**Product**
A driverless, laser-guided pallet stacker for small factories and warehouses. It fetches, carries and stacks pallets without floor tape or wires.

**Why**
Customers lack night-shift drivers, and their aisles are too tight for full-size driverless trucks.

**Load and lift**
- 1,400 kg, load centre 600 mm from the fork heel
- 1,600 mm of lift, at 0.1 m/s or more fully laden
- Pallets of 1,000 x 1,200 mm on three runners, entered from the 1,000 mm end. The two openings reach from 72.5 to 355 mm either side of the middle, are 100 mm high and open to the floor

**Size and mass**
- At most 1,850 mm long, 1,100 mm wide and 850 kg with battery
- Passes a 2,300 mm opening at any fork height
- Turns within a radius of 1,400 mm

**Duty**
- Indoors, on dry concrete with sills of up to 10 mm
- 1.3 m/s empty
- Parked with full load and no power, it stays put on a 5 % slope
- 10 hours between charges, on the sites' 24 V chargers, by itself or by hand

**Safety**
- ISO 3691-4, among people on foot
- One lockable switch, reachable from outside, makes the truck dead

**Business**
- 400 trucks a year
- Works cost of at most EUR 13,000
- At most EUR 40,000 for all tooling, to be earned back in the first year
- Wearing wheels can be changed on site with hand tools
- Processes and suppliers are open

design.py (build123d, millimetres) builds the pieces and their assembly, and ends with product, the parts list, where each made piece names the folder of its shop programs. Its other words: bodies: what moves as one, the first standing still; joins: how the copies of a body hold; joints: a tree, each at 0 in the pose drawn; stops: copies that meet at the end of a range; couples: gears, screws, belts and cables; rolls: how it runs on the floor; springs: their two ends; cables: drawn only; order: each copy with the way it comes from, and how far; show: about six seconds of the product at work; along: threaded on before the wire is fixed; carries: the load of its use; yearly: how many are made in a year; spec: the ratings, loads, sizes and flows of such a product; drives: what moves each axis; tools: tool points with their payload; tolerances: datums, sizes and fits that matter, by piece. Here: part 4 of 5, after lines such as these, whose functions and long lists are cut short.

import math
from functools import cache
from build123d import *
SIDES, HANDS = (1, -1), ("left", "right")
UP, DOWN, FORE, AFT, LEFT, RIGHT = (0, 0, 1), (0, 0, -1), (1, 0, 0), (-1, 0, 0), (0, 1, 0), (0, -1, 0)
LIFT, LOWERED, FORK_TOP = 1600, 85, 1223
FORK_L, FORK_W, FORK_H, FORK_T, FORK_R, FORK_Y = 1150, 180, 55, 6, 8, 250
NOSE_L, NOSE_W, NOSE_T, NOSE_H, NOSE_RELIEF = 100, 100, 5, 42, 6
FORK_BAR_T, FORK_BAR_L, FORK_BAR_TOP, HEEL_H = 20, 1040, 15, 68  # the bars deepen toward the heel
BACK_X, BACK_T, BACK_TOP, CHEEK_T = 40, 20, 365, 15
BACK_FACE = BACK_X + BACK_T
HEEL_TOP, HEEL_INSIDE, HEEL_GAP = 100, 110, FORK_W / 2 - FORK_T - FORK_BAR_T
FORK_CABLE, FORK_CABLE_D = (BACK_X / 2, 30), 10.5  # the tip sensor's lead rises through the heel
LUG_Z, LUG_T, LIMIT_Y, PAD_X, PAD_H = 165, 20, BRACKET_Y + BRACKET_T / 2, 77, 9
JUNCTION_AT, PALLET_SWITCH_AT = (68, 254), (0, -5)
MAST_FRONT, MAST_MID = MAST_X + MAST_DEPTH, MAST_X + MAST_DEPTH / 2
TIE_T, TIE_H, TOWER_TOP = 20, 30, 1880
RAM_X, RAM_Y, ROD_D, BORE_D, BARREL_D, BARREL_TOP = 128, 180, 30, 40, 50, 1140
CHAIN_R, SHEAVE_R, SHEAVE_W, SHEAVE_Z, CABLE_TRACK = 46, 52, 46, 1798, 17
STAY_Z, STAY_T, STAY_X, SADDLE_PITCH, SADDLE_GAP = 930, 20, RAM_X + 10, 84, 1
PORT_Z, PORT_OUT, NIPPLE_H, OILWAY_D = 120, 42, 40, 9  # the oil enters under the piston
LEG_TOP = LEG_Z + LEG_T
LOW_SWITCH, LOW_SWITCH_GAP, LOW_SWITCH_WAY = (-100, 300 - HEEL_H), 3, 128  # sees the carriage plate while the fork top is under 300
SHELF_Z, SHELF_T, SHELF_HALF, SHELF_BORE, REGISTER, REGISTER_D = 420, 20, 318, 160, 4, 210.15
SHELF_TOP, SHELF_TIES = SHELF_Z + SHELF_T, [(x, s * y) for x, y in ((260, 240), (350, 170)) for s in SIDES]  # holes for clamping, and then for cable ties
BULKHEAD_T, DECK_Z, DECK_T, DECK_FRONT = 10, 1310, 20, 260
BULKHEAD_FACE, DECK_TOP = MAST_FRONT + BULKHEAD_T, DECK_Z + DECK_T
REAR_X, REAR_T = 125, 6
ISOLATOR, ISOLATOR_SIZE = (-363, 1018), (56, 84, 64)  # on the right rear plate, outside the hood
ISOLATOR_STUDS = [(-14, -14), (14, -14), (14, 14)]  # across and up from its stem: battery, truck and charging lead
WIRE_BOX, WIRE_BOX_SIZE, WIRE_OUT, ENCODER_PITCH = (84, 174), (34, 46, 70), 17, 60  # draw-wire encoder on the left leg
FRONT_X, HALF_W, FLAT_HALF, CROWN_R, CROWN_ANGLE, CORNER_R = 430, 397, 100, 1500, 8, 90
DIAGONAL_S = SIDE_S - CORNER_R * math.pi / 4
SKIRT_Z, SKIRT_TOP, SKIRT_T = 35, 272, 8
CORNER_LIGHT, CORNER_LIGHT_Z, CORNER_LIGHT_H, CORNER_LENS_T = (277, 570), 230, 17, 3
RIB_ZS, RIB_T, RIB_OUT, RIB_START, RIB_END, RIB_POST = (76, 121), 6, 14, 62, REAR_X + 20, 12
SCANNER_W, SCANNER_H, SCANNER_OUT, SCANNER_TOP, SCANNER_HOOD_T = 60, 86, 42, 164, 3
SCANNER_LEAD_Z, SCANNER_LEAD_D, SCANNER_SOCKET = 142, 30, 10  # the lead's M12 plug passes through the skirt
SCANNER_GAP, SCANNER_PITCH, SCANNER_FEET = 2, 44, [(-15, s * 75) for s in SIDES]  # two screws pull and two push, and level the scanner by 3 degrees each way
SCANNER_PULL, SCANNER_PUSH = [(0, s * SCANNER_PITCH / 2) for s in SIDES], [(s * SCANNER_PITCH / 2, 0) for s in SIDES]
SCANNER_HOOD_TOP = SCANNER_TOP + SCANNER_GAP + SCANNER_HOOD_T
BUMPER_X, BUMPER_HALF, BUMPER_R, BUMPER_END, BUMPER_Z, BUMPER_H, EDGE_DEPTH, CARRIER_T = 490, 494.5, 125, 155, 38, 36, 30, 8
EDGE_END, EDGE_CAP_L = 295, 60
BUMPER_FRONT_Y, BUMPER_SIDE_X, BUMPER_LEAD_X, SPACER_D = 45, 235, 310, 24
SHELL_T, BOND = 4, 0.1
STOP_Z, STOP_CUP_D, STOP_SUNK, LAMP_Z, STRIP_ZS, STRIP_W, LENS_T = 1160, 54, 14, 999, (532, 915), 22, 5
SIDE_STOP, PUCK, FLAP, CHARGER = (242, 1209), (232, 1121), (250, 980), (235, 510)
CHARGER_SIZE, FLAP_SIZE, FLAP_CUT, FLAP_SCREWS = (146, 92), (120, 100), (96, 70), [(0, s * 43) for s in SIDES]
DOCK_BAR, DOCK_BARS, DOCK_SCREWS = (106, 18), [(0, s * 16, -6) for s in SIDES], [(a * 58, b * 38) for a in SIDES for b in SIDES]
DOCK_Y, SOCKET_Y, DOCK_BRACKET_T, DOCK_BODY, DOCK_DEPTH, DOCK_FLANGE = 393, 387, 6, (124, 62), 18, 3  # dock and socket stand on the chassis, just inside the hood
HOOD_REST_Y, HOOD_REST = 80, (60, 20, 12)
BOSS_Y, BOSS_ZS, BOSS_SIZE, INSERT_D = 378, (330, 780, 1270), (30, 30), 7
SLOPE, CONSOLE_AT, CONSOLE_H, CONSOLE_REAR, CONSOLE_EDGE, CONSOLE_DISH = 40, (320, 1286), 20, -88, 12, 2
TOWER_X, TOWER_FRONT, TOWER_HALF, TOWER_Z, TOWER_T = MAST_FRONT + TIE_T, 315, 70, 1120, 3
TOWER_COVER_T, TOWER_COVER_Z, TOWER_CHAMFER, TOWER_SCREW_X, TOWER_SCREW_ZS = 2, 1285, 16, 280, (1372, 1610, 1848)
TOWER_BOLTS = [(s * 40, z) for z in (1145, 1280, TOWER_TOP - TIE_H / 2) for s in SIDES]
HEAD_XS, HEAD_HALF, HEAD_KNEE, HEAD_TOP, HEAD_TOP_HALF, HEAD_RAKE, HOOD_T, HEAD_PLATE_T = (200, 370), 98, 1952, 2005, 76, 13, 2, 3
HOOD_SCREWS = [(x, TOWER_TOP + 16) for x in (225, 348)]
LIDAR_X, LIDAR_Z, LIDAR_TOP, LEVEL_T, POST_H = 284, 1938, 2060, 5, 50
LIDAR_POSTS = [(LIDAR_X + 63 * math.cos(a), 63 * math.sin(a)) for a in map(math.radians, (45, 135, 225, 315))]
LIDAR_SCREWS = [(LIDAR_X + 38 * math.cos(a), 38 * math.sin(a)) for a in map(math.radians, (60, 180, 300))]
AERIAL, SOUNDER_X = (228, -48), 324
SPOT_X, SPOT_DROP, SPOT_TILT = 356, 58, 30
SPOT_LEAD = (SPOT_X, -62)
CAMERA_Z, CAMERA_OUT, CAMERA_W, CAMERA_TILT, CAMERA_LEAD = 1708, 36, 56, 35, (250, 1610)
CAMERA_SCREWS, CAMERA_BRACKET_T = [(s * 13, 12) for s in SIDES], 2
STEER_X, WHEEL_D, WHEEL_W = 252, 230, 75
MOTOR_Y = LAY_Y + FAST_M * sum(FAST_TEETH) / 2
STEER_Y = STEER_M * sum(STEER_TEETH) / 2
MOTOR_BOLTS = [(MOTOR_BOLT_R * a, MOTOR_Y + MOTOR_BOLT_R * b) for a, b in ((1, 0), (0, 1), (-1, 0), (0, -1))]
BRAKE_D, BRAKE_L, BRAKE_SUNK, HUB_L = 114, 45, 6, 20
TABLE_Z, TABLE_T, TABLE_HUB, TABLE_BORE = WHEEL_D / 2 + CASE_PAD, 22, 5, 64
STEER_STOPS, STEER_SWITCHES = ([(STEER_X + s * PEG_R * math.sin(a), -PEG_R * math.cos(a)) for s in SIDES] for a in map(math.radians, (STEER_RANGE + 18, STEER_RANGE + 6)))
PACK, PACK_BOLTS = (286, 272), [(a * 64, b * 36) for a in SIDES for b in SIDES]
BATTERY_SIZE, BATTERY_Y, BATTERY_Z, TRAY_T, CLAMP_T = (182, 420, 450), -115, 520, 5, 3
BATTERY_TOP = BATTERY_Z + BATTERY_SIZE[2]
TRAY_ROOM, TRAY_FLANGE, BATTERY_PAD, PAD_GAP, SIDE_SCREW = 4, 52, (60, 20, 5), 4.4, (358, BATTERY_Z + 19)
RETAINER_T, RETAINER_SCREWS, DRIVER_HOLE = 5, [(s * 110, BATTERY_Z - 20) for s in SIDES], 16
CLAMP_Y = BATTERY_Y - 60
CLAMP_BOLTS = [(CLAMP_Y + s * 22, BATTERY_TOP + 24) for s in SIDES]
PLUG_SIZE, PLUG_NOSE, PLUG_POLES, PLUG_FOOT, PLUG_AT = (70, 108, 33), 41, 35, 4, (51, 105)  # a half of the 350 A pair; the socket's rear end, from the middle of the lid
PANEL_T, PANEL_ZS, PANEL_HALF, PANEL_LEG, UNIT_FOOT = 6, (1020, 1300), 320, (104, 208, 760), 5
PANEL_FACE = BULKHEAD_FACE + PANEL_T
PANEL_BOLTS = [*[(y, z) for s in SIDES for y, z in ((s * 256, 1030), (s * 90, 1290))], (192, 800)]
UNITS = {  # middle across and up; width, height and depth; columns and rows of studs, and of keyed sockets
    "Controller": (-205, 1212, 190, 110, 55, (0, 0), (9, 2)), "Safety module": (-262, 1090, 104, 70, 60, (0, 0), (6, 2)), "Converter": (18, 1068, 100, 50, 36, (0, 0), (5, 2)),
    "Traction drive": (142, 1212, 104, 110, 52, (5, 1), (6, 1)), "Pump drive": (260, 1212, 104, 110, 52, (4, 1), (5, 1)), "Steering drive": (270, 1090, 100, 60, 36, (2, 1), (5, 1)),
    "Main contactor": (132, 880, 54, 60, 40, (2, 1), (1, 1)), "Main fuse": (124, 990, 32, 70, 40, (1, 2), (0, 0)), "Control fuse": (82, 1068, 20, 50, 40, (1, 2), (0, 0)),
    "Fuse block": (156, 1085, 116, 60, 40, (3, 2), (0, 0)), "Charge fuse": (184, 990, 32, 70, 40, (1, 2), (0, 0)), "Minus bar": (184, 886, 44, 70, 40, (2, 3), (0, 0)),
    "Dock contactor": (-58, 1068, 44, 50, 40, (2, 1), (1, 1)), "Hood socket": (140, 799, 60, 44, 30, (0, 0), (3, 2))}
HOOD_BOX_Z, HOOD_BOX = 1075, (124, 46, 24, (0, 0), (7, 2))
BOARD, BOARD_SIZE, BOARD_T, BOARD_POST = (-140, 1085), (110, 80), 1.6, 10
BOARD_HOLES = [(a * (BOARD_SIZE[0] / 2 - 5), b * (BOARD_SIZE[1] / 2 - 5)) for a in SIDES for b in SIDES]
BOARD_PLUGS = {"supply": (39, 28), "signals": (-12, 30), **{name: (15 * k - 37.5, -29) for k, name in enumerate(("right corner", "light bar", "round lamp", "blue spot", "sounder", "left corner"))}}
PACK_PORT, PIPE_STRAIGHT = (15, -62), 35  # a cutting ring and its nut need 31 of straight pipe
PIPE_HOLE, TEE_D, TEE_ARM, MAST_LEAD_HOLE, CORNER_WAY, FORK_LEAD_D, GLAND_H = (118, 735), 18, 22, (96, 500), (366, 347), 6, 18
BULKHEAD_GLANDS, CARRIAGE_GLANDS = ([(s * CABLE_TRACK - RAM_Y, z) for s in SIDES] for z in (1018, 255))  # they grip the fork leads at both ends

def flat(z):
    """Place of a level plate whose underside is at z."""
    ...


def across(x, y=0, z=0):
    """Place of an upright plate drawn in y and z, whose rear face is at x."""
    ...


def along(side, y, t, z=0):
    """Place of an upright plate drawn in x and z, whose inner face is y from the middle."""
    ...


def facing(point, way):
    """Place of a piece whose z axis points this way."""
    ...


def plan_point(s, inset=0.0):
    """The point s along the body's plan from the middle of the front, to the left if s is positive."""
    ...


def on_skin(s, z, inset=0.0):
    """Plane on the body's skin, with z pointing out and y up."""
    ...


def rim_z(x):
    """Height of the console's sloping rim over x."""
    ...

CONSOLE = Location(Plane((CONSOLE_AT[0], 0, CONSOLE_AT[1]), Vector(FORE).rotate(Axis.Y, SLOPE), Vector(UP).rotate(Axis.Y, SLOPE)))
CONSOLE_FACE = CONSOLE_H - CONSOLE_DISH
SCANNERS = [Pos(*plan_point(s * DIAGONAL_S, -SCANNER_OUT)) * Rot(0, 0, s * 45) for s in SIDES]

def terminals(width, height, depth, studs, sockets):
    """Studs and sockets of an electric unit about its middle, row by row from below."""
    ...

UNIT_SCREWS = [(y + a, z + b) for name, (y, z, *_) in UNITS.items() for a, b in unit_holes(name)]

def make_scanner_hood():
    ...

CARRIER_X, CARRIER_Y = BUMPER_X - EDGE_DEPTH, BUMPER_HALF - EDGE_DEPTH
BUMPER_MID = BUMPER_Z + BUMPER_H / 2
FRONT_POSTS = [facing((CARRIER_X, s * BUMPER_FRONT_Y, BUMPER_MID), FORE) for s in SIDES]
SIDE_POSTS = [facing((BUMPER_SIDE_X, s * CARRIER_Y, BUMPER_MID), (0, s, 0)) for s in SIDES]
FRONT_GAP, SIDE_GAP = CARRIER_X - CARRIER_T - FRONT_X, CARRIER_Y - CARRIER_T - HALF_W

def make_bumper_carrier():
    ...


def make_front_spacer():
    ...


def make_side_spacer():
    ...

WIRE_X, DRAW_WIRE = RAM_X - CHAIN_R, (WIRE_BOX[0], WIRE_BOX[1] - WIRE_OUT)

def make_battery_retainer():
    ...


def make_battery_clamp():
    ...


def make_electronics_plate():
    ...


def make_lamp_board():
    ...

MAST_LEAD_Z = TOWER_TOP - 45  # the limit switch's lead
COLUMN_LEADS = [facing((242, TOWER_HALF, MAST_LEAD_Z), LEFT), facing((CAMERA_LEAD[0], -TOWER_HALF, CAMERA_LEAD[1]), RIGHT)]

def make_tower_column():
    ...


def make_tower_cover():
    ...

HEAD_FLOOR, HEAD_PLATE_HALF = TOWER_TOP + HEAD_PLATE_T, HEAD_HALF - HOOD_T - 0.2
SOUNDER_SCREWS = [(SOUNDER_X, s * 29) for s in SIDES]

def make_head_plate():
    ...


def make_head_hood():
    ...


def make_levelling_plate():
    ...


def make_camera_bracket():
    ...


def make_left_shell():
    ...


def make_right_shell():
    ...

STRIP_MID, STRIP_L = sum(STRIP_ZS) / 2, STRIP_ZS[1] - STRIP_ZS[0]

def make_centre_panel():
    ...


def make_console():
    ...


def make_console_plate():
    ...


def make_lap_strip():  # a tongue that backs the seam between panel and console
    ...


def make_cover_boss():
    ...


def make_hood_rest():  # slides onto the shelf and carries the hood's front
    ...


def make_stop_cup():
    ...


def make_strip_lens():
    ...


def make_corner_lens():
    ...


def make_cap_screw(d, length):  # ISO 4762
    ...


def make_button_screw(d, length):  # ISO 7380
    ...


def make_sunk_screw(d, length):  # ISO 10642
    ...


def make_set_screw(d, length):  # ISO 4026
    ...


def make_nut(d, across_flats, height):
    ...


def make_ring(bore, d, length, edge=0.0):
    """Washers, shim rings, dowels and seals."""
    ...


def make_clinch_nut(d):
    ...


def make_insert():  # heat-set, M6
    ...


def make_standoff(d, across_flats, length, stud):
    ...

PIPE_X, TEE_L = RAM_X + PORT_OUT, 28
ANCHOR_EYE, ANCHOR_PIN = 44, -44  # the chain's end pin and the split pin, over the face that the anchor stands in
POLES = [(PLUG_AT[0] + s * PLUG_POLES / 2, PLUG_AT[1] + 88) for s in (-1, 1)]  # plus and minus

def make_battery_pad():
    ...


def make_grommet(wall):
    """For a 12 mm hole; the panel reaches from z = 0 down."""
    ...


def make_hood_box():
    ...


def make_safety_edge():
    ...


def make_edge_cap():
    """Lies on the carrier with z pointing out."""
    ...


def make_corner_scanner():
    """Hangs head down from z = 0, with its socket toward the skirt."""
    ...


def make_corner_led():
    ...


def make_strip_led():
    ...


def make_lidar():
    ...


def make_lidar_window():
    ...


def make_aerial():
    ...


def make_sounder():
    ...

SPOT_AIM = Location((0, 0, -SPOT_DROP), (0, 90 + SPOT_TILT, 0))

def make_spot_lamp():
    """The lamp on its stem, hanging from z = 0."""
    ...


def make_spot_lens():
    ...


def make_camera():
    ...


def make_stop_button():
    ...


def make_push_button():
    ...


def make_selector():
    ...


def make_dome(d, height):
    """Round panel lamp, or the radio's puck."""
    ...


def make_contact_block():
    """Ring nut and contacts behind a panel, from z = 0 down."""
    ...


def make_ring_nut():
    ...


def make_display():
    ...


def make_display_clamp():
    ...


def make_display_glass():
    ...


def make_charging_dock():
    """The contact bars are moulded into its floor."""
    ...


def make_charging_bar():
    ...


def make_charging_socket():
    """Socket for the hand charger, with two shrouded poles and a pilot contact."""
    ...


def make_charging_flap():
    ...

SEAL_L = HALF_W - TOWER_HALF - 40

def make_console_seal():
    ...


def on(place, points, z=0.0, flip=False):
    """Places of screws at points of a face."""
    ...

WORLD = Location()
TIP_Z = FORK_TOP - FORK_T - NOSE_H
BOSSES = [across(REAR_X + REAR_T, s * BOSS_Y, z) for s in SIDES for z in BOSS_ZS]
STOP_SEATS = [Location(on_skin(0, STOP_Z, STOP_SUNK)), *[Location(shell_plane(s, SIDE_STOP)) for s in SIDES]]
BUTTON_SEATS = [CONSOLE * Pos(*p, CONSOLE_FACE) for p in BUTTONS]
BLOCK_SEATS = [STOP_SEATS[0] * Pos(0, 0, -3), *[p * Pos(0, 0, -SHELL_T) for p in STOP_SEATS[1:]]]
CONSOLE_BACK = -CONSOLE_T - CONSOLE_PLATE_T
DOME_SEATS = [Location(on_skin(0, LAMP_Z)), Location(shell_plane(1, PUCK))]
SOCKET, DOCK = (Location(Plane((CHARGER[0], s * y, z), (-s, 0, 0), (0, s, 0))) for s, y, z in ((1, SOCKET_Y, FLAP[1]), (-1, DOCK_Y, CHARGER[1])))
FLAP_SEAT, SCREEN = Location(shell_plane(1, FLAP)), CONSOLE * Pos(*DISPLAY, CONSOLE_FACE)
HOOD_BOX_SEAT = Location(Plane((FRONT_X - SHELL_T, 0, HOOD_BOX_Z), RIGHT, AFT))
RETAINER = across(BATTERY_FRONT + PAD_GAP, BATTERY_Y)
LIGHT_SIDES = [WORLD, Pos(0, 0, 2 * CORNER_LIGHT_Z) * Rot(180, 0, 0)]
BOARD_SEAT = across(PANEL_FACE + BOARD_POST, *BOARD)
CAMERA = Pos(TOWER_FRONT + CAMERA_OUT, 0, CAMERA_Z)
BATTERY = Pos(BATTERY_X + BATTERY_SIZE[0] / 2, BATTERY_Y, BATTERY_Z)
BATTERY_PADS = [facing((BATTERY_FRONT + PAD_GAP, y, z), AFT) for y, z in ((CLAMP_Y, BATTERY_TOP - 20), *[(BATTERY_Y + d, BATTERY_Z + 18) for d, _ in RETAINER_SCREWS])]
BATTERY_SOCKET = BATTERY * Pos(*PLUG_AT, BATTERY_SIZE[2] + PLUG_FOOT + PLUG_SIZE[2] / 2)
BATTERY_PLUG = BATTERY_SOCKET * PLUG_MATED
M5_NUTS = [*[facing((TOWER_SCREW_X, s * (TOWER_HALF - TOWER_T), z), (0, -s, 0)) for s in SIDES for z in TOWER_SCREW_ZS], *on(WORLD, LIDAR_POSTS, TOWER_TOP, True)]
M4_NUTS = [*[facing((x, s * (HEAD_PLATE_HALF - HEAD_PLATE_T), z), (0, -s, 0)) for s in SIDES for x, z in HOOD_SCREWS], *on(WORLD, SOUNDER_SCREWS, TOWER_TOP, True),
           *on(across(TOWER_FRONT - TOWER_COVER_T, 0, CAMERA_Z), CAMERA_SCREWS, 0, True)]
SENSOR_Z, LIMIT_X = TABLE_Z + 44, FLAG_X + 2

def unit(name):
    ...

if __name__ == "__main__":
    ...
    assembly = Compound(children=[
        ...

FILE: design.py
        Pos(0, CLAMP_Y) * make_battery_clamp(),  # Battery clamp-1
        *[place * make_battery_pad() for place in BATTERY_PADS],  # Battery pad
        RETAINER * make_battery_retainer(),  # Battery retainer-1
        *[place * make_cap_screw(6, 12) for place in on(RETAINER, RETAINER_SCREWS, RETAINER_T)],  # Retainer screw, thread lock
        facing((SIDE_SCREW[0], BATTERY_Y + BATTERY_SIZE[1] / 2 + 12, SIDE_SCREW[1]), LEFT) * make_cap_screw(6, 12),  # Battery side screw, thread lock-1
        *[place * make_cap_screw(8, 12) for place in on(across(BULKHEAD_FACE), CLAMP_BOLTS, CLAMP_T)],  # Battery clamp screw, thread lock
        across(BULKHEAD_FACE) * make_electronics_plate(),  # Electronics plate-1
        *[place * make_cap_screw(6, 16) for place in on(across(PANEL_FACE), PANEL_BOLTS)],  # Plate screw
        unit("Controller"),  # Controller-1
        unit("Safety module"),  # Safety module-1
        unit("Converter"),  # Converter-1
        unit("Traction drive"),  # Traction drive-1
        unit("Pump drive"),  # Pump drive-1
        unit("Steering drive"),  # Steering drive-1
        unit("Main contactor"),  # Main contactor-1
        unit("Main fuse"),  # Main fuse-1
        unit("Control fuse"),  # Control fuse-1
        unit("Fuse block"),  # Fuse block-1
        unit("Charge fuse"),  # Charge fuse-1
        unit("Minus bar"),  # Minus bar-1
        unit("Dock contactor"),  # Dock contactor-1
        unit("Hood socket"),  # Hood socket-1
        *[place * make_cap_screw(4, 10) for place in on(across(PANEL_FACE), UNIT_SCREWS, UNIT_FOOT)],  # Unit screw
        BOARD_SEAT * make_lamp_board(),  # Lamp board-1
        *[place * make_standoff(3, 5.5, BOARD_POST, 5) for place in on(BOARD_SEAT, BOARD_HOLES, -BOARD_POST)],  # Board post
        *[place * make_cap_screw(3, 6) for place in on(BOARD_SEAT, BOARD_HOLES, BOARD_T)],  # Board screw

        WORLD * make_tower_column(),  # Tower column-1
        *[place * make_cap_screw(8, 12) for place in on(across(TOWER_X), TOWER_BOLTS, TOWER_T)],  # Tower bolt, thread lock
        WORLD * make_tower_cover(),  # Tower cover-1
        *[facing((TOWER_SCREW_X, s * (TOWER_HALF + TOWER_COVER_T + 0.2), z), (0, s, 0)) * make_button_screw(5, 8) for s in SIDES for z in TOWER_SCREW_ZS],  # Tower cover screw
        WORLD * make_head_plate(),  # Head plate-1
        *[place * make_grommet(TOWER_T) for place in (*COLUMN_LEADS, Pos(*SPOT_LEAD, HEAD_FLOOR))],  # Tower grommet
        *[place * make_clinch_nut(5) for place in M5_NUTS],  # Clinch nut M5
        *[place * make_clinch_nut(4) for place in M4_NUTS],  # Clinch nut M4
        WORLD * make_head_hood(),  # Head hood-1
        *[facing((x, s * HEAD_HALF, z), (0, s, 0)) * make_button_screw(4, 8) for s in SIDES for x, z in HOOD_SCREWS],  # Hood screw
        *[place * make_standoff(5, 8, POST_H, 8) for place in on(WORLD, LIDAR_POSTS, HEAD_FLOOR)],  # Lidar post
        flat(LIDAR_Z - LEVEL_T) * make_levelling_plate(),  # Levelling plate-1
        *[place * make_cap_screw(5, 12) for place in (*on(WORLD, LIDAR_SCREWS, LIDAR_Z - LEVEL_T, True), *on(WORLD, LIDAR_POSTS, LIDAR_Z))],  # Lidar screw
        Pos(LIDAR_X, 0, LIDAR_Z) * make_lidar(),  # Navigation lidar-1
        Pos(LIDAR_X, 0, LIDAR_Z) * make_lidar_window(),  # Navigation lidar window-1
        Pos(*AERIAL, HEAD_TOP) * make_aerial(),  # Aerial-1
        Pos(*AERIAL, HEAD_TOP - HOOD_T - 4) * make_ring(8, 13, 4, 0.5),  # Aerial nut-1
        Pos(SOUNDER_X, 0, HEAD_FLOOR) * make_sounder(),  # Sounder-1
        *[place * make_cap_screw(4, 8) for place in on(WORLD, SOUNDER_SCREWS, HEAD_FLOOR + 3)],  # Sounder screw
        Pos(SPOT_X, 0, TOWER_TOP) * make_spot_lamp(),  # Blue spot lamp-1
        Pos(SPOT_X, 0, TOWER_TOP) * SPOT_AIM * make_spot_lens(),  # Blue spot lens-1
        Pos(SPOT_X, 0, HEAD_FLOOR) * make_cap_screw(6, 12),  # Spot lamp screw, thread lock-1
        Pos(TOWER_FRONT, 0, CAMERA_Z) * make_camera_bracket(),  # Camera bracket-1
        CAMERA * Rot(0, CAMERA_TILT, 0) * make_camera(),  # Obstacle camera-1
        *[place * make_button_screw(4, 8) for place in (*on(across(TOWER_FRONT, 0, CAMERA_Z), CAMERA_SCREWS, CAMERA_BRACKET_T), *[CAMERA * facing((0, s * (CAMERA_W / 2 + CAMERA_BRACKET_T), 0), (0, s, 0)) for s in SIDES])],  # Camera screw

        *[place * Pos(0, 0, SCANNER_TOP) * make_corner_scanner() for place in SCANNERS],  # Corner scanner
        *[place * make_scanner_hood() for place in SCANNERS],  # Scanner hood
        *[place * make_button_screw(4, 12) for scanner in SCANNERS for place in on(scanner, SCANNER_PULL, SCANNER_HOOD_TOP)],  # Scanner screw
        *[place * make_set_screw(4, 6) for scanner in SCANNERS for place in on(scanner, SCANNER_PUSH, SCANNER_TOP + 6)],  # Levelling screw, nylon patch
        *[place * make_button_screw(5, 10) for scanner in SCANNERS for place in on(scanner, SCANNER_FEET, RIB_ZS[1] + RIB_T + SCANNER_HOOD_T)],  # Scanner hood screw, thread lock
        *[place * make_corner_lens() for place in LIGHT_SIDES],  # Corner lens
        *[place * make_corner_led() for place in LIGHT_SIDES],  # Corner LED strip
        WORLD * make_bumper_carrier(),  # Bumper carrier-1
        WORLD * make_safety_edge(),  # Safety edge-1
        *[facing((EDGE_END - EDGE_CAP_L / 2, s * CARRIER_Y, BUMPER_MID), (0, s, 0)) * make_edge_cap() for s in SIDES],  # Edge cap
        *[place * Pos(0, 0, -CARRIER_T - FRONT_GAP) * make_front_spacer() for place in FRONT_POSTS],  # Front spacer
        *[place * Pos(0, 0, -CARRIER_T - SIDE_GAP) * make_side_spacer() for place in SIDE_POSTS],  # Side spacer
        *[place * make_sunk_screw(6, 40) for place in FRONT_POSTS],  # Front bumper screw
        *[place * make_sunk_screw(6, 75) for place in SIDE_POSTS],  # Side bumper screw

        WORLD * make_centre_panel(),  # Centre panel-1
        WORLD * make_left_shell(),  # Left shell-1
        WORLD * make_right_shell(),  # Right shell-1
        CONSOLE * make_console(),  # Console-1
        CONSOLE * flat(CONSOLE_FACE + CONSOLE_BACK) * make_console_plate(),  # Console plate-1
        *[Location(on_skin(s * 70, rim_z(FRONT_X), 2 * SHELL_T + BOND)) * make_lap_strip() for s in SIDES],  # Lap strip
        *[place * make_cover_boss() for place in BOSSES],  # Cover boss
        *[Pos(FRONT_X - SHELL_T - BOND, 0, 0) * along(s, HOOD_REST_Y, HOOD_REST[2], SHELF_TOP) * make_hood_rest() for s in SIDES],  # Hood rest
        HOOD_BOX_SEAT * make_hood_box(),  # Hood junction box-1
        *[place * Rot(180, 0, 0) * make_insert() for place in BOSSES],  # Boss insert
        *[facing((REAR_X, s * BOSS_Y, z), AFT) * make_button_screw(6, 16) for s in SIDES for z in BOSS_ZS],  # Cover screw
        *[Pos(DECK_FRONT - 5, s * (TOWER_HALF + 10 + SEAL_L / 2), DECK_TOP) * make_console_seal() for s in SIDES],  # Console seal
        Location(on_skin(0, STOP_Z)) * make_stop_cup(),  # Stop cup-1
        *[place * make_stop_button() for place in STOP_SEATS],  # Emergency stop button
        *[place * make_contact_block() for place in BLOCK_SEATS],  # Emergency stop contacts
        *[place * make_push_button() for place in BUTTON_SEATS[:3]],  # Push button
        *[place * make_selector() for place in BUTTON_SEATS[3:]],  # Selector switch
        *[place * Pos(0, 0, CONSOLE_BACK) * make_contact_block() for place in BUTTON_SEATS],  # Contact block
        SCREEN * make_display(),  # Display-1
        SCREEN * make_display_glass(),  # Display glass-1
        SCREEN * Pos(0, 0, CONSOLE_BACK) * make_display_clamp(),  # Display clamp-1
        DOME_SEATS[0] * make_dome(44, 5),  # Round lamp-1
        DOME_SEATS[1] * make_dome(50, 16),  # Radio puck-1
        *[place * Pos(0, 0, -SHELL_T) * make_ring_nut() for place in DOME_SEATS],  # Ring nut
        Location(on_skin(0, STRIP_MID, SHELL_T)) * make_strip_lens(),  # Strip lens-1
        Location(on_skin(0, STRIP_MID, SHELL_T)) * make_strip_led(),  # Light bar-1
        DOCK * make_charging_dock(),  # Charging dock-1
        *[DOCK * Pos(*p) * make_charging_bar() for p in DOCK_BARS],  # Charging contact
        SOCKET * make_charging_socket(),  # Charging socket-1
        *[place * make_sunk_screw(4, 10) for seat in (SOCKET, DOCK) for place in on(seat, DOCK_SCREWS, DOCK_FLANGE)],  # Charger screw
        FLAP_SEAT * make_charging_flap(),  # Charging flap-1
        *[place * make_button_screw(4, 12) for place in on(FLAP_SEAT, FLAP_SCREWS, 2.5)],  # Flap screw
        *[place * make_nut(4, 7, 3.2) for place in on(FLAP_SEAT, FLAP_SCREWS, -SHELL_T, True)],  # Flap nut
    ])


# ------------------------------------------------------------------ chains, pipes and cables
def run(body, d, *corners):
    """Stations of a cable along straight runs, with a bend of three diameters or more at each corner."""
    line = [Vector(p) for p in corners]
    ways = [(b - a).normalized() for a, b in zip(line, line[1:])]
    stations = [(line[0], ways[0])]
    for corner, a, b in zip(line[1:], ways, ways[1:]):
        back = 3.1 * d * math.tan(math.radians(a.get_angle(b)) / 2)
        stations += [(corner - a * back, a), (corner + b * back, b)]
    return [[body, [round(v, 1) for v in point], [round(v, 3) for v in way]] for point, way in (*stations, (line[-1], ways[-1]))]


def cable(d, finish, *corners):
    return {"d": d, "finish": finish, "through": run("chassis", d, *corners)}


def socket(name, k):
    """The k-th socket of an electric unit, row by row from below and from the truck's right."""
    y, z, *case = UNITS[name]
    u, v = terminals(*case)[1][k]
    return PANEL_FACE + case[2] + 3, y + u, z + v


def stud(name, k):
    y, z, *case = UNITS[name]
    u, v = terminals(*case)[0][k]
    return PANEL_FACE + case[2] + 10, y + u, z + v

def hood_box(k):
    return tuple((HOOD_BOX_SEAT * Pos(*terminals(*HOOD_BOX)[1][k], HOOD_BOX[2] + 3)).position)


def plug(name):
    u, v = BOARD_PLUGS[name]
    return PANEL_FACE + BOARD_POST + BOARD_T + 7, BOARD[0] + u, BOARD[1] + v


def pole(k, y):
    """A point at y in line with the k-th pole of the battery's connector."""
    return BATTERY.position.X + POLES[k][0], y, BATTERY_SOCKET.position.Z


def isolator_stud(k):
    y, z = ISOLATOR_STUDS[k]
    return REAR_X + REAR_T + ISOLATOR_SIZE[2] + 14, ISOLATOR[0] + y, ISOLATOR[1] + z


def into(end, x, y=None):
    """The last corners of a cable that comes along x, from y if that is given, and turns back into a socket."""
    return [*([] if y is None else [(x, y, end[2])]), (x, *end[1:]), end]


def out_of(start, x, y=None):
    return into(start, x, y)[::-1]


def patch(d, finish, start, end, x):
    return cable(d, finish, *out_of(start, x), *into(end, x))


def behind(place, depth):
    return tuple((place * Pos(0, 0, -depth)).position)


def over_wheel(hand, y):
    """Up the front of a chain wheel, over it and down its back."""
    turns = [math.radians(a) for a in range(0, 181, 45)]
    return [[f"{hand} ram", [round(RAM_X + CHAIN_R * math.cos(a), 1), y, round(SHEAVE_Z + CHAIN_R * math.sin(a), 1)], [round(-math.sin(a), 3), 0, round(math.cos(a), 3)]] for a in turns]


def chain(hand, y):
    """Leaf chain LH0844, ISO 4347, 44 kN: from the fixed anchor over the ram's wheel to the carriage."""
    return {"d": 12, "finish": "blackened steel", "through": [["chassis", [RAM_X + CHAIN_R, y, STAY_Z + STAY_T + ANCHOR_EYE], UP], *over_wheel(hand, y),
                                                              ["carriage", [WIRE_X, y, FORK_TOP + LUG_Z + LUG_T + ANCHOR_EYE], DOWN]]}


def fork_lead(k, start, *end):
    """From the controller through its gland, over the right chain wheel beside the chain, and through its gland in the carriage plate."""
    (y, low), high, d = BULKHEAD_GLANDS[k], FORK_TOP + CARRIAGE_GLANDS[k][1], FORK_LEAD_D
    x = BACK_X - GLAND_H - 3.1 * d
    return {"d": d, "finish": SIGNAL, "through": [*run("chassis", d, *out_of(start, 300), (300, y, low), (RAM_X + CHAIN_R, y, low), (RAM_X + CHAIN_R, y, low + 40)), *over_wheel("right", y),
                                                  *run("carriage", d, (WIRE_X, y, high + 40), (WIRE_X, y, high), (x, y, high), (x, -100, high + 8 - 16 * k), *end)]}


def drive_lead(d, finish, start, x, y, *end):
    """Down beside the battery, in a slack loop to the steering bore, and on over the motor."""
    return {"d": d, "finish": finish, "through": [*run("chassis", d, *out_of(start, x), (x, 135, 900), (x, 135, BATTERY_Z + 10)),
                                                  *run("steering", d, (STEER_X - 4, y, SHELF_Z), (STEER_X - 4, y, OVER_MOTOR), *end)]}


def down_tower(x, y, end, reach):
    return [(x, y, 1150), (reach, y, 1150), *into(end, reach)]


def up_corner(side, x, end, reach):
    """Up a front corner of the body, past the shelf, and across over the battery."""
    return [(x, side * CORNER_WAY[1], 1025), (reach, end[1], 1025), *into(end, reach)]


def up_middle(x, y, end, z=1020):
    return [(x, y, z), (x, end[1], z), *into(end, x)]


PLUS, MINUS, MOTOR, SIGNAL, SAFETY = "red rubber", "black rubber", "orange rubber", "black rubber", "yellow rubber"
CPU, SAFE, DCDC, DRIVE, PUMP, STEER, CONTACTOR, FUSE, CONTROL_FUSE, BLOCK, CHARGE_FUSE, BAR, DOCK_SWITCH, HOOD = UNITS
MOTOR_Z, OVER_MOTOR, TIE_Z = WHEEL_D / 2 + MOTOR_Y, TABLE_Z - 6, TOWER_TOP - TIE_H / 2
BOX_Y, BOX_Z, DOCK_BACK, SOCKET_BACK = JUNCTION_AT[0], FORK_TOP + JUNCTION_AT[1], DOCK_DEPTH - DOCK_Y, SOCKET_Y - DOCK_DEPTH
STOP_BACKS = [behind(place, 41) for place in BLOCK_SEATS]
PIPE_Y, PIPE_Z = PIPE_HOLE
PIPE_BEND = TEE_ARM + PIPE_STRAIGHT + 38  # from the tee's middle to the corner of the first bend
PLUG_END, OVER_LID, OVER_PLUG, UNDER_FORK = BATTERY_PLUG.position.Y, BATTERY_TOP + 13, 1138, FORK_TOP - FORK_T - 2.5
CABLES = [
    *[chain(hand, s * RAM_Y) for hand, s in zip(HANDS, SIDES)],
    {"d": 1, "finish": "stainless steel", "through": [["chassis", [*DRAW_WIRE, LEG_TOP + WIRE_BOX_SIZE[2] + 12], UP], ["carriage", [*DRAW_WIRE, FORK_TOP + LUG_Z], UP]]},  # draw wire
    # pressure pipes 12 x 1.5, EN 10305-4: from the power pack to the tee, and from there to the foot of each cylinder
    cable(12, "zinc steel", (PACK[0] + PACK_PORT[0], PACK[1] + PACK_PORT[1], PIPE_Z), (PACK[0] + PACK_PORT[0], *PIPE_HOLE), (MAST_FRONT + TEE_L, *PIPE_HOLE)),
    cable(12, "zinc steel", (PIPE_X, PIPE_Y, PIPE_Z - TEE_ARM), (PIPE_X, PIPE_Y, PIPE_Z - PIPE_BEND), (PIPE_X, RAM_Y, PIPE_Z - PIPE_BEND - RAM_Y + PIPE_Y), (PIPE_X, RAM_Y, PORT_Z + NIPPLE_H)),
    cable(12, "zinc steel", (PIPE_X, PIPE_Y, PIPE_Z + TEE_ARM), (PIPE_X, PIPE_Y, PIPE_Z + PIPE_BEND), (PIPE_X, -RAM_Y, PIPE_Z + PIPE_BEND), (PIPE_X, -RAM_Y, PORT_Z + NIPPLE_H)),
    # 24 V power, with ring lugs: 70 mm2 in a lead of 16, 35 in one of 12, 25 in one of 10, 16 in one of 8, 6 in one of 5, 2.5 in one of 4
    *[cable(16, finish, pole(k, BATTERY_Y + POLES[k][1] - 8), pole(k, BATTERY_Y + PLUG_AT[1])) for k, finish in enumerate((PLUS, MINUS))],
    cable(16, PLUS, pole(0, PLUG_END), pole(0, PLUG_END - 20), (pole(0, 0)[0], PLUG_END - 60, isolator_stud(0)[2]), (pole(0, 0)[0], *isolator_stud(0)[1:]), isolator_stud(0)),
    cable(16, PLUS, *out_of(isolator_stud(1), stud(FUSE, 1)[0]), (stud(FUSE, 1)[0], 60, isolator_stud(1)[2]), stud(FUSE, 1)),
    cable(16, PLUS, stud(FUSE, 0), stud(CONTACTOR, 0)), patch(16, PLUS, stud(CONTACTOR, 1), stud(BLOCK, 2), 340),
    cable(16, MINUS, pole(1, PLUG_END), (pole(1, 0)[0], PLUG_END - 80, OVER_LID), (262, PLUG_END - 80, OVER_LID), (262, -60, OVER_LID), (284, 60, OVER_LID), (284, 125, OVER_LID), (284, 160, 940), stud(BAR, 4)),
    *[patch(d, PLUS, stud(BLOCK, k), stud(name, 0), x) for name, d, k, x in ((DRIVE, 10, 3, 310), (PUMP, 12, 4, 316), (STEER, 5, 5, 286))],
    *[patch(d, MINUS, stud(BAR, k), stud(name, 1), x) for name, d, k, x in ((DRIVE, 10, 3, 322), (PUMP, 12, 5, 332), (STEER, 5, 1, 352))],
    cable(4, PLUS, stud(FUSE, 1), stud(CONTROL_FUSE, 0)), patch(4, PLUS, stud(CONTROL_FUSE, 1), socket(DCDC, 9), 280), cable(4, MINUS, *out_of(stud(BAR, 0), 284), *up_middle(284, stud(BAR, 0)[1], socket(DCDC, 4))),
    # charging: the dock through its contactor and the hand charger's socket with its pilot, both through the charge fuse and the isolator's second pole
    cable(16, PLUS, *out_of(isolator_stud(2), 312), (312, 80, isolator_stud(2)[2]), stud(CHARGE_FUSE, 1)),  # as thick as the main lead, for only the battery's own fuse guards it
    cable(10, PLUS, (215, DOCK_BACK, CHARGER[1]), (215, -340, CHARGER[1]), (215, -340, 700), (296, -340, 850), (296, -340, 1002), (296, stud(DOCK_SWITCH, 0)[1], 1002), *into(stud(DOCK_SWITCH, 0), 296)),
    cable(10, PLUS, *out_of(stud(DOCK_SWITCH, 1), 296), (296, stud(DOCK_SWITCH, 1)[1], 1002), (296, 120, 1002), (276, 150, 995), stud(CHARGE_FUSE, 0)), patch(4, SIGNAL, socket(DOCK_SWITCH, 0), socket(CPU, 10), 284),
    cable(10, MINUS, (255, DOCK_BACK, CHARGER[1]), (255, -340, CHARGER[1]), (255, -340, 700), (308, -340, 850), (308, -340, 1002), (308, 100, 1002), (312, 160, 940), (312, 160, stud(BAR, 2)[2]), stud(BAR, 2)),
    cable(10, PLUS, (234, SOCKET_BACK, FLAP[1]), (234, 260, FLAP[1]), (264, 225, stud(CHARGE_FUSE, 0)[2]), stud(CHARGE_FUSE, 0)),
    cable(10, MINUS, (266, SOCKET_BACK, FLAP[1]), (266, 300, FLAP[1]), (282, 205, FLAP[1]), (282, 184, 920), stud(BAR, 2)),
    cable(4, SIGNAL, (FLAP[0], SOCKET_BACK, FLAP[1] + 14), (FLAP[0], 340, FLAP[1] + 14), (366, 300, 1015), *up_middle(366, 300, socket(CPU, 11), OVER_PLUG)),
    # motors, brake, encoders and valve
    *[drive_lead(8, MOTOR, stud(DRIVE, k), x, y, (184, gland, OVER_MOTOR), (184, gland, MOTOR_Z + 35)) for k, x, y, gland in ((2, 322, -9, -75), (3, 331, 0, -55), (4, 340, 9, -35))],
    drive_lead(5, SIGNAL, socket(DRIVE, 3), 348, -17, (208, -50, OVER_MOTOR), (200, -128, 350), (200, -128, MOTOR_Z), (STEER_X - 30, -128, MOTOR_Z)),
    drive_lead(4, SIGNAL, socket(DRIVE, 5), 314, 17, (215, 22, OVER_MOTOR), (174, 30, 345), (174, 136, 345), (174, 136, MOTOR_Z), (STEER_X - BRAKE_D / 2, 136, MOTOR_Z)),
    *[cable(d, finish, *out_of(socket(STEER, k), 292), (x, 185, 980), (x, STEER_Y, 900), (x, STEER_Y, z), (STEER_X + 29, STEER_Y, z)) for d, finish, k, x, z in ((7, MOTOR, 4, 322, 630), (5, SIGNAL, 3, 314, 660))],
    *[cable(12, finish, *out_of(stud(PUMP, k), 318), (PACK[0] + 20, PACK[1] + s * 20, 1000), (PACK[0] + 20, PACK[1] + s * 20, PIPE_HOLE[1] + 217)) for finish, k, s in ((PLUS, 2, -1), (MINUS, 3, 1))],
    cable(4, SIGNAL, *out_of(socket(PUMP, 3), PACK[0] + 70), (PACK[0] + 70, PACK[1], 900), (PACK[0] + 70, PACK[1], PIPE_HOLE[1] + 18)),
    # control supply and CAN
    patch(4, PLUS, socket(DCDC, 0), socket(CPU, 8), 310), patch(4, PLUS, socket(DCDC, 1), socket(SAFE, 1), 296), patch(4, PLUS, socket(DCDC, 2), plug("supply"), 282),
    *[patch(4, PLUS, socket(DCDC, k), socket(name, 1), x) for name, k, x in ((DRIVE, 6, 308), (PUMP, 7, 304), (STEER, 8, 298))],
    patch(4, SIGNAL, socket(CPU, 0), socket(SAFE, 0), 295), patch(4, SIGNAL, socket(CPU, 7), plug("signals"), 288),
    patch(4, SIGNAL, socket(CPU, 16), socket(DRIVE, 2), 345), patch(4, SIGNAL, socket(DRIVE, 4), socket(PUMP, 2), 288), patch(4, SIGNAL, socket(PUMP, 4), socket(STEER, 2), 286),
    cable(4, SIGNAL, (236, -100, BATTERY_TOP), (236, -100, 1028), (276, -100, 1028), (276, -100, OVER_PLUG), (340, socket(CPU, 1)[1], OVER_PLUG), *into(socket(CPU, 1), 340)),
    # stop circuit, two channels
    *[cable(5, SAFETY, STOP_BACKS[k], (SIDE_STOP[0], s * 325, SIDE_STOP[1]), (352, s * 325, 1140), (376, s * 90, 1110), *into(hood_box(2 + 2 * k), 376)) for k, s in enumerate(SIDES, 1)],
    patch(5, SAFETY, STOP_BACKS[0], hood_box(5), 354), cable(4, SAFETY, *out_of(socket(CONTACTOR, 0), 330), *up_middle(330, socket(CONTACTOR, 0)[1], socket(SAFE, 6), OVER_PLUG)),
    *[patch(5, SAFETY, socket(SAFE, k), socket(name, 0), x) for name, k, x in ((DRIVE, 7, 362), (PUMP, 8, 356), (STEER, 9, 350))],
    *[cable(5, SAFETY, (*plan_point(s * DIAGONAL_S, SCANNER_W / 2 + SCANNER_SOCKET - SCANNER_OUT), SCANNER_LEAD_Z), (CORNER_WAY[0], s * CORNER_WAY[1], SCANNER_LEAD_Z), *up_corner(s, CORNER_WAY[0], socket(SAFE, k), 380)) for k, s in enumerate(SIDES, 3)],
    cable(4, SAFETY, (BUMPER_LEAD_X, -CARRIER_Y, BUMPER_MID), (BUMPER_LEAD_X, -374, BUMPER_MID), (BUMPER_LEAD_X + 10, -374, 120), (CORNER_WAY[0] - 6, -CORNER_WAY[1], 128), *up_corner(-1, CORNER_WAY[0] - 6, socket(SAFE, 5), 374)),
    cable(5, SAFETY, (BACK_FACE + LOW_SWITCH_GAP + 48, *LOW_SWITCH), (LOW_SWITCH_WAY, *LOW_SWITCH), (LOW_SWITCH_WAY, LOW_SWITCH[0], 492), (LOW_SWITCH_WAY + 30, MAST_LEAD_HOLE[0] - 8, 500),
          (240, MAST_LEAD_HOLE[0] - 8, 500), (262, 104, 500), (374, 104, 500), *up_middle(374, 104, socket(SAFE, 10), OVER_PLUG)),
    # tower and head
    cable(6, SIGNAL, (LIDAR_X - 6, 0, LIDAR_Z), (LIDAR_X - 6, 0, 1905), (270, 0, 1860), *down_tower(270, 0, socket(CPU, 15), 330)),
    cable(3, SIGNAL, (*AERIAL, HEAD_TOP - 8), (*AERIAL, 1975), (212, -34, 1950), (212, -10, 1905), (250, -10, 1905), *down_tower(250, -10, socket(CPU, 14), 322)),
    cable(3, SIGNAL, (SOUNDER_X - 26, 12, HEAD_FLOOR + 23), (268, 12, HEAD_FLOOR + 23), *down_tower(268, 12, plug("sounder"), 316)),
    cable(4, SAFETY, (SPOT_X - 12, -22, 1829), (SPOT_X - 12, -62, 1829), (*SPOT_LEAD, 1856), (*SPOT_LEAD, 1898), (300, -62, 1898), (264, -14, 1898), *down_tower(264, -14, plug("blue spot"), 310)),
    cable(6, SIGNAL, (338, 0, CAMERA_Z - 10), (326, 0, CAMERA_Z - 48), (326, -82, CAMERA_Z - 48), (CAMERA_LEAD[0], -90, CAMERA_LEAD[1]), (CAMERA_LEAD[0], -45, CAMERA_LEAD[1]), *down_tower(CAMERA_LEAD[0], -45, socket(CPU, 13), 338)),
    cable(4, SIGNAL, (LIMIT_X + 48, LIMIT_Y, TIE_Z), (259, LIMIT_Y, TIE_Z), (226, 205, TIE_Z), (226, 100, TIE_Z), (242, 88, MAST_LEAD_Z), (242, 45, MAST_LEAD_Z), *down_tower(242, 45, socket(CPU, 12), 326)),
    # height encoder, steering limit switches and forks
    cable(5, SIGNAL, (94, 166, LEG_TOP + WIRE_BOX_SIZE[2]), (94, 166, 170), (110, 144, 210), (110, 144, 470), (176, MAST_LEAD_HOLE[0], MAST_LEAD_HOLE[1] + 4), (240, MAST_LEAD_HOLE[0], MAST_LEAD_HOLE[1] + 4),
          (312, 112, MAST_LEAD_HOLE[1] + 4), *up_middle(312, 112, socket(CPU, 6), OVER_PLUG)),
    cable(4, SIGNAL, (*STEER_SWITCHES[1], SENSOR_Z + 48), (*STEER_SWITCHES[1], 482), (176, MAST_LEAD_HOLE[0], MAST_LEAD_HOLE[1] - 4), (240, MAST_LEAD_HOLE[0], MAST_LEAD_HOLE[1] - 4), (320, 112, MAST_LEAD_HOLE[1] - 4), *up_middle(320, 112, socket(CPU, 4), OVER_PLUG)),
    cable(4, SIGNAL, (*STEER_SWITCHES[0], SENSOR_Z + 48), (*STEER_SWITCHES[0], 490), (365, 112, 490), *up_middle(365, 112, socket(CPU, 5), OVER_PLUG)),
    fork_lead(0, socket(CPU, 3), (26, 0, BOX_Z + 10), (26, BOX_Y - 15, BOX_Z + 10)),
    fork_lead(1, socket(CPU, 2), (24, -70, FORK_TOP + 200), (24, -70, FORK_TOP + PALLET_SWITCH_AT[1]), (24, -28, FORK_TOP + PALLET_SWITCH_AT[1])),
    *[{"d": 4, "finish": SIGNAL, "through": run("carriage", 4, (48 - FORK_L, s * FORK_Y, TIP_Z + NOSE_H / 2), (62 - FORK_L, s * FORK_Y, TIP_Z + NOSE_H / 2), (-FORK_BAR_L - 25, s * (FORK_Y - 40), UNDER_FORK),
                                                (60 - FORK_BAR_L, s * (FORK_Y - HEEL_GAP - 4), UNDER_FORK), (-100, s * (FORK_Y - HEEL_GAP - 4), UNDER_FORK), (-30, s * (FORK_Y - FORK_CABLE[1]), UNDER_FORK),
                                                *[(FORK_CABLE[0], s * (FORK_Y - FORK_CABLE[1]), z) for z in (UNDER_FORK, BOX_Z - 24)], (24, BOX_Y + s * 45, BOX_Z - 14), (24, BOX_Y + s * 15, BOX_Z - 14))} for s in SIDES],
    # all that the hood carries ends in its junction box; one harness, with a loop that lets the hood slide clear, plugs into the hood socket
    cable(12, SIGNAL, *out_of(hood_box(0), 358), (358, 185, hood_box(0)[2]), (400, 185, 570), (320, 185, 570), (320, 175, 690), *into(socket(HOOD, 2), 320)),
    *[cable(d, finish, *out_of(socket(HOOD, k), x), *up_middle(x, socket(HOOD, k)[1], end)) for d, finish, k, x, end in (
        (6, SIGNAL, 0, 294, socket(CPU, 9)), (5, SAFETY, 1, 300, socket(SAFE, 2)), (3, SIGNAL, 3, 278, socket(DCDC, 3)), (3, SIGNAL, 4, 282, plug("round lamp")), (3, SIGNAL, 5, 287, plug("light bar")))],
    cable(5, SIGNAL, behind(SCREEN * Pos(55, 0), 28), behind(SCREEN * Pos(55, 0), 62), *into(hood_box(13), 372)),
    *[cable(3, SIGNAL, behind(place, 41 - CONSOLE_BACK), behind(place, 53 - CONSOLE_BACK), *([(284, place.position.Y, 1262)] if place.position.X < CONSOLE_AT[0] else []), (318, 150, 1200), (384, 80, 1120),
            *into(hood_box(k), 384)) for k, place in enumerate(BUTTON_SEATS, 7)],  # the last selector switches the truck on
    cable(3, SIGNAL, behind(DOME_SEATS[1], 16), behind(DOME_SEATS[1], 55), (370, 320, PUCK[1]), *into(hood_box(3), 370)),
    cable(3, SIGNAL, *out_of(behind(DOME_SEATS[0], 16), 380), *into(hood_box(1), 380)),
    cable(3, SIGNAL, (FRONT_X - SHELL_T - 5, -10, STRIP_ZS[1] + 10), (FRONT_X - SHELL_T - 5, -10, 950), (404, -30, 1010), (384, 16, 1030), *into(hood_box(2), 384)),
    *[cable(3, SIGNAL, (*plan_point(s * (DIAGONAL_S - 20), SKIRT_T + 4), CORNER_LIGHT_Z), (CORNER_WAY[0] + 6, s * CORNER_WAY[1], CORNER_LIGHT_Z), *up_corner(s, CORNER_WAY[0] + 6, plug(f"{hand} corner"), 326))
      for hand, s in zip(HANDS, SIDES)],
]

# ------------------------------------------------------------------ the product
S235, S355, GEAR_STEEL = "mild steel S235", "structural steel S355", "case-hardening steel 16MnCr5"
DARK, BLUE, BLACK, ZINC = "#343a45 paint", "#5f9ff8 paint", "#17181a plastic", "zinc steel"


def made(name, material, finish):
    return {name: {"folder": name.lower().replace(" ", "_"), "material": material, "finish": finish}}


def bought(name, sold_as, finish=None, material=None, grams=None, threads=None, **more):
    entry = {"bought": sold_as, "finish": finish, "material": material, "grams": grams, "threads": threads, **more}
    return {name: {word: value for word, value in entry.items() if value is not None}}


def thread(d, pitch, start, end, male=False):
    return {"male": male, "d": d, "pitch": pitch, "from": list(start), "to": list(end)}


def tapped(d, pitch, points, z0, z1, male=False):
    return [thread(d, pitch, (*p, z0), (*p, z1), male) for p in points]


def each(name, last, first=1):
    return [f"{name}-{k}" for k in range(first, last + 1)]


def one(*names):
    return [f"{name}-1" for name in names]


def put(copies, way, travel):
    return {"put": [copies] if isinstance(copies, str) else copies, "from": [round(v, 4) for v in way], "travel": travel}


def lowered(copies, height, reach):
    """Brought in level from the front, or from the rear, and then set down or raised into place."""
    return {"put": copies, "path": [[0, 0, height], [reach, 0, 0]]}


def opened(copies):
    return {"put": copies, "in_place": "opened"}


def first(copies):
    return {"put": [copies] if isinstance(copies, str) else copies}


def group(name, *steps):
    return {"group": name, "steps": list(steps)}


def at(place):
    return [round(v, 3) for v in place.position]


def axis_of(place, way=1):
    return list(Plane(place).z_dir * way)


def hinge(name, parent, place, **more):
    return {"name": name, "type": "hinge", "on": parent, "moves": name, "at": at(place), "axis": more.pop("axis", LEFT), **more}


CENTRE = [(0, 0)]
STEM = tapped(22, 1.5, CENTRE, -16, 0, True)
TRACTION = "traction servo motor 24 V 1.5 kW, 3000 rpm, 4.8 N m, with safety encoder"
STEERING = "steering servo motor 24 V 400 W, 3000 rpm, with absolute safety encoder and planetary gearbox 50:1"
CYLINDER = "hydraulic lift cylinder 40/30 x 800, single-acting, 200 bar, with hose-burst valve"
BRAKE, SLEWING = "spring-applied brake 7 N m, 24 V, 114 across, bore 12", "slewing bearing, crossed rollers, RU148X, 90 x 210 x 25, static 76.8 kN"
CASTOR_UNIT, COMBINED = "heavy-duty swivel castor 115 x 55 polyurethane, 450 kg", "combined mast bearing 88.4 x 40 with weld-in stub 45 and adjustable side-thrust roller, static 72 kN"
LIDAR, SPOT, HMI = "navigation lidar 360 degrees, 24 V 10 W, Ethernet", "blue spot lamp 24 V 6 W with stirrup", "touch display 7 inch, 24 V 6 W"
STOP, DOCKING = "emergency stop switch, 22 mm, red mushroom head, two channels, short body", "charging contact plate, 2 poles, 24 V 100 A"
PLUG_PAIR, ISOLATING = "battery plug and socket, keyed, 2 poles, 24 V 350 A, halves of 108 x 70 x 33", "rotary battery isolator switch 24 V 300 A, 2 poles linked on the battery side, lockable, 22 mm stem"
TEE = "bulkhead tee 12L, ISO 8434-1, 315 bar"  # its union nuts go with the pipes
PIECES = [
    *[made(name, S355, DARK) for name in ("Left leg", "Right leg", "Leg rib", "Cross tie", "Mast upright", "Mast foot", "Top tie", "Castor plate", "Castor guide", "Drive shelf", "Cylinder stay", "Top deck", "Fork", "Fork bar",
                                          "Carriage plate", "Carriage cheek", "Fork heel", "Roller bracket", "Chain lug", "Yoke")],
    *[made(name, S235, DARK) for name in ("Drive guard", "Guard wing", "Shelf gusset", "Bulkhead", "Rear plate", "Isolator plate", "Tower pad", "Skirt", "Scanner guard", "Scanner seat", "Rib post", "Scanner hood",
                                          "Mast strip", "Fork nose", "Battery tray", "Battery clamp", "Battery retainer", "Charger bracket", "Chain keeper",
                                          "Tower column", "Tower cover", "Head plate", "Head hood", "Camera bracket")],
    *[made(name, S235, ZINC) for name in ("Bumper carrier", "Console plate", "Levelling plate", "Castor shim")],
    *[made(name, S355, ZINC) for name in ("Castor shoe", "Castor stem")], made("Rocker", S355, "blackened steel"), made("Castor spring", "spring steel", "black paint"),
    *[made(name, "free-cutting steel 11SMnPb30", "blackened steel") for name in ("Front spacer", "Side spacer", "Stop sleeve", "Bearing spacer")],
    *[made(name, "alloy steel 42CrMo4", "blackened steel") for name in ("Roller pin", "Bogie pin", "Chain wheel pin", "Wheel shaft", "Support ring")],
    *[made(name, "steel C45", "blackened steel") for name in ("Chain wheel", "Turntable gear")],
    *[made(name, GEAR_STEEL, "steel") for name in ("Output gear", "Lay shaft", "Lay gear", "Motor pinion", "Steering pinion")],
    *[made(name, "cast iron", "black paint") for name in ("Gear case", "Gear cover")],
    *[made(name, "ABS", BLUE) for name in ("Left shell", "Right shell")],
    *[made(name, "ABS", "#343a45 plastic") for name in ("Centre panel", "Console", "Lap strip", "Cover boss", "Hood rest", "Stop cup")],
    made("Strip lens", "acrylic", "#fff3d6 plastic"), made("Corner lens", "acrylic", "#e4f4ff plastic"),
    made("Electronics plate", "aluminium 5052-H32", "aluminium"), made("Lamp board", "FR4", "green"),
    *[bought(name, sold_as) for sold_as, names in {
        "ISO4762 M3x6": ["Board screw"], "ISO4762 M4x8": ["Sounder screw"], "ISO4762 M4x10": ["Unit screw"], "ISO4762 M5x12": ["Lidar screw"], "ISO4762 M5x25": ["Carriage screw"], "ISO4762 M5x50": ["Brake screw, thread lock"],
        "ISO4762 M6x12": ["Spot lamp screw, thread lock", "Keeper screw, thread lock", "Retainer screw, thread lock", "Battery side screw, thread lock"],
        "ISO4762 M6x16": ["Encoder screw, thread lock", "Plate screw"], "ISO4762 M6x20": ["Gear cover screw", "Motor screw, thread lock", "Steering motor screw"], "ISO4762 M8x12": ["Tower bolt, thread lock", "Battery clamp screw, thread lock"],
        "ISO4762 M8x16": ["Pinion screw, thread lock", "Saddle screw, thread lock", "Tray screw, thread lock"], "ISO4762 M8x25": ["Castor screw, thread lock"], "ISO4762 M6x45": ["Socket screw, nylon patch"], "ISO4762 M8x20": ["Power pack screw, thread lock"],
        "ISO4762 M8x30": ["Outer ring screw, thread lock"], "ISO4762 M16x30": ["Stem screw, thread lock"], "ISO4762 M8x35": ["Slewing screw, thread lock"],
        "ISO4762 M10x20": ["Top stop screw, thread lock"], "ISO4762 M10x25": ["Wheel screw, thread lock"], "ISO4762 M10x30": ["Turntable screw, thread lock", "Steering stop screw, thread lock"], "ISO7380 M4x8": ["Hood screw", "Camera screw"], "ISO7380 M5x10": ["Scanner hood screw, thread lock"], "ISO7380 M5x8": ["Tower cover screw"],
        "ISO7380 M6x16": ["Cover screw"], "ISO10642 M6x40": ["Front bumper screw"], "ISO10642 M6x75": ["Side bumper screw"], "ISO4026 M6x16": ["Roller set screw, thread lock"], "ISO4026 M6x10": ["Yoke set screw, thread lock"],
        "ISO10642 M4x10": ["Charger screw"], "ISO10642 M5x16": ["Fork screw"], "ISO10642 M8x25": ["Bogie stop screw, thread lock"], "ISO7380 M4x12": ["Flap screw", "Scanner screw"], "ISO4026 M5x12": ["Rocker set screw, thread lock"], "ISO4026 M4x6": ["Levelling screw, nylon patch"], "ISO4032 M4": ["Flap nut"],
        "ISO4032 M12": ["Anchor nut"], "ISO4035 M12x1": ["Sensor nut"], "ISO2338 6x20": ["Gear cover dowel"], "ISO2338 8x24": ["Turntable dowel"], "CLINCH M4": ["Clinch nut M4"], "CLINCH M5": ["Clinch nut M5"], "INSERT M6x10": ["Boss insert"],
        "BEARING 6204": ["Roller bearing outer", "Roller bearing inner"], "BEARING 6203": ["Lay bearing outer", "Lay bearing inner"]}.items() for name in names],
    *[bought(f"Chain wheel bearing {ring}", "ball bearing 6305-2RS, 25 x 62 x 17", "ground steel", "bearing steel", grams) for ring, grams in (("outer", 160), ("inner", 70))],
    *[bought(f"Pinion bearing {ring}", "cylindrical roller bearing NJ203, 17 x 40 x 12", "ground steel", "bearing steel", grams) for ring, grams in (("outer", 55), ("inner", 15))],  # it parts, so the lay shaft lifts out
    *[bought(f"Main bearing {ring}", "tapered roller bearing 30207 to ISO 355, 35 x 72 x 18.25", "ground steel", "bearing steel", grams) for ring, grams in (("outer", 106), ("inner", 214))],  # 51 kN against 10 kN of load
    *[bought(f"Tail bearing {ring}", "tapered roller bearing 30205 to ISO 355, 25 x 52 x 16.25", "ground steel", "bearing steel", grams) for ring, grams in (("outer", 50), ("inner", 100))],
    *[bought(name, f"wrapped composite bush {size}, PTFE-lined", "steel", "steel", grams) for name, size, grams in (("Castor bush", "40 x 44 x 40", 80), ("Rocker bush", "20 x 23 x 10", 8))],
    *[bought(name, sold_as, "steel", "steel") for name, sold_as in (("Roller shim", "shim ring DIN 988 20 x 28 x 2"), ("Chain wheel shim", "shim ring DIN 988 25 x 35 x 2"), ("Lay shim", "shim ring DIN 988 17 x 24 x 2"),
                                                                   ("Tail shim", "shim ring DIN 988 42 x 52 x 0.5"), ("Pinion washer", "large washer ISO 7093 M8"), ("Stem washer", "large washer ISO 7093 M16"))],
    *[bought(name, f"parallel key DIN6885 A {size}, heat-treated", "steel", "alloy steel 42CrMo4") for name, size in (("Output key", "8 x 7 x 25"), ("Lay key", "6 x 6 x 14"))],  # they back up the press fits
    bought("Output circlip", "shaft circlip DIN 471 30 x 1.5", "blackened steel", "spring steel", flexible=True), bought("Motor circlip", "shaft circlip DIN 471 12 x 1", "blackened steel", "spring steel", flexible=True),
    bought("Wheel seal", "rotary shaft seal 45 x 62 x 8, type A", "black rubber", "rubber NBR", 22), bought("Motor seal", "rotary shaft seal 12 x 22 x 7, type A", "black rubber", "rubber NBR", 4),
    bought("Oil plug", "short screw plug M12 x 1.5 with sealing edge, 9 mm thread", ZINC, "steel", 11, tapped(12, 1.5, CENTRE, -9, 0, True)),
    bought("Breather", "breather plug M12 x 1.5", "brass", "brass", 14, tapped(12, 1.5, CENTRE, -8, 0, True)),
    bought("Lifting eye", "eye bolt DIN580 M16, 700 kg", ZINC, "forged steel C15E", 280, tapped(16, 2, CENTRE, -27, 0, True)),
    bought("Load roller", "load roller 80 x 60, polyurethane on steel, 500 kg", "#5a5248 plastic", "polyurethane", 900),  # each carries 355 kg
    bought("Castor mount", CASTOR_UNIT, ZINC, "steel", 850), bought("Castor fork", CASTOR_UNIT, ZINC, "steel", 1200), bought("Castor wheel", CASTOR_UNIT, "#8a2f25 plastic", "polyurethane", 1700),
    bought("Drive wheel", "drive wheel 230 x 75, polyurethane on iron, 1200 kg", "#8a2f25 plastic", "polyurethane", 8500),
    bought("Traction motor", TRACTION, "black paint", "steel", 7800, tapped(6, 1, [(x, y - MOTOR_Y) for x, y in MOTOR_BOLTS], 0, -14)), bought("Traction rotor", TRACTION, "steel", "steel", 3400),
    # The brake gives 1.46 kN at the tyre: 1.7 m/s2 empty, where the legs would lift at 1.95 with the forks right up. Laden it stays under the tyre's grip, and holds a 5 % slope, which asks 1.05 kN
    bought("Brake body", BRAKE, ZINC, "steel", 2000), bought("Brake disc", BRAKE, "blackened steel", "steel", 190),
    bought("Slewing bearing outer", SLEWING, "ground steel", "bearing steel", 3040), bought("Slewing bearing inner", SLEWING, "ground steel", "bearing steel", 1860),
    bought("Steering motor", STEERING, "black paint", "steel", 4300), bought("Steering motor shaft", STEERING, "steel", "steel", 450, tapped(8, 1.25, CENTRE, 0.5, 18)),
    bought("Limit switch", "inductive limit switch M12 x 1, 24 V", "nickel", "brass", 30, tapped(12, 1, CENTRE, 0, 40, True)),
    bought("Forks-low sensor", "inductive safety sensor M12 x 1, 24 V, two channels, PL d, range 0.5 to 4 mm", "nickel", "brass", 35, tapped(12, 1, CENTRE, 0, 40, True)),
    bought("Fork tip sensor", "photoelectric sensor M12 x 1, 24 V", "nickel", "brass", 30, tapped(12, 1, CENTRE, 0, 40, True)),
    bought("Mast roller stub", COMBINED, "steel", S355, 950), bought("Mast roller", COMBINED, "ground steel", "bearing steel", 1220),
    bought("Junction box", "sensor junction box, 4 ports M8", BLACK, "PA6", 90), bought("Pallet switch", "pallet switch with sprung paddle, 20 mm travel, 24 V", BLACK, "zinc", 260),
    bought("Cylinder barrel", CYLINDER, DARK, "steel", 8200), bought("Cylinder rod", CYLINDER, "chrome", "steel", 5700, tapped(20, 2.5, CENTRE, 0, 20, True)),
    bought("Cylinder saddle", "two-screw saddle clip for 50 mm, strip 20 x 3", ZINC, "steel", 75), bought("Chain anchor", "anchor bolt M12 for leaf chain LH0844", "blackened steel", "steel", 120, tapped(12, 1.75, CENTRE, -50, 24, True)),
    bought("Split pin", "opened split pin ISO1234 3.2 x 20, in 12 mm pin, zinc-plated steel", ZINC, "mild steel", 1.4),
    bought("Pipe tee", TEE, ZINC, "steel", 130, tapped(TEE_D, 1.5, CENTRE, 0, TEE_L, True)), bought("Tee nut", "bulkhead lock nut M18 x 1.5", ZINC, "steel", 12, tapped(TEE_D, 1.5, CENTRE, 0, 6)),
    bought("Bottom pad", "polyurethane buffer 20 x 9 with M6 stud", BLACK, "polyurethane", 9, tapped(6, 1, CENTRE, -10, 0, True)),
    bought("Height encoder", "draw-wire encoder 2 m, 24 V, CAN", "#2a4f8f paint", "aluminium", 300),
    bought("Power pack", "hydraulic power pack 24 V 2.2 kW, 160 bar, 13 l/min, 3 l tank, with check, relief and lowering valves", "#b9bcc0 paint", "steel", 17000),
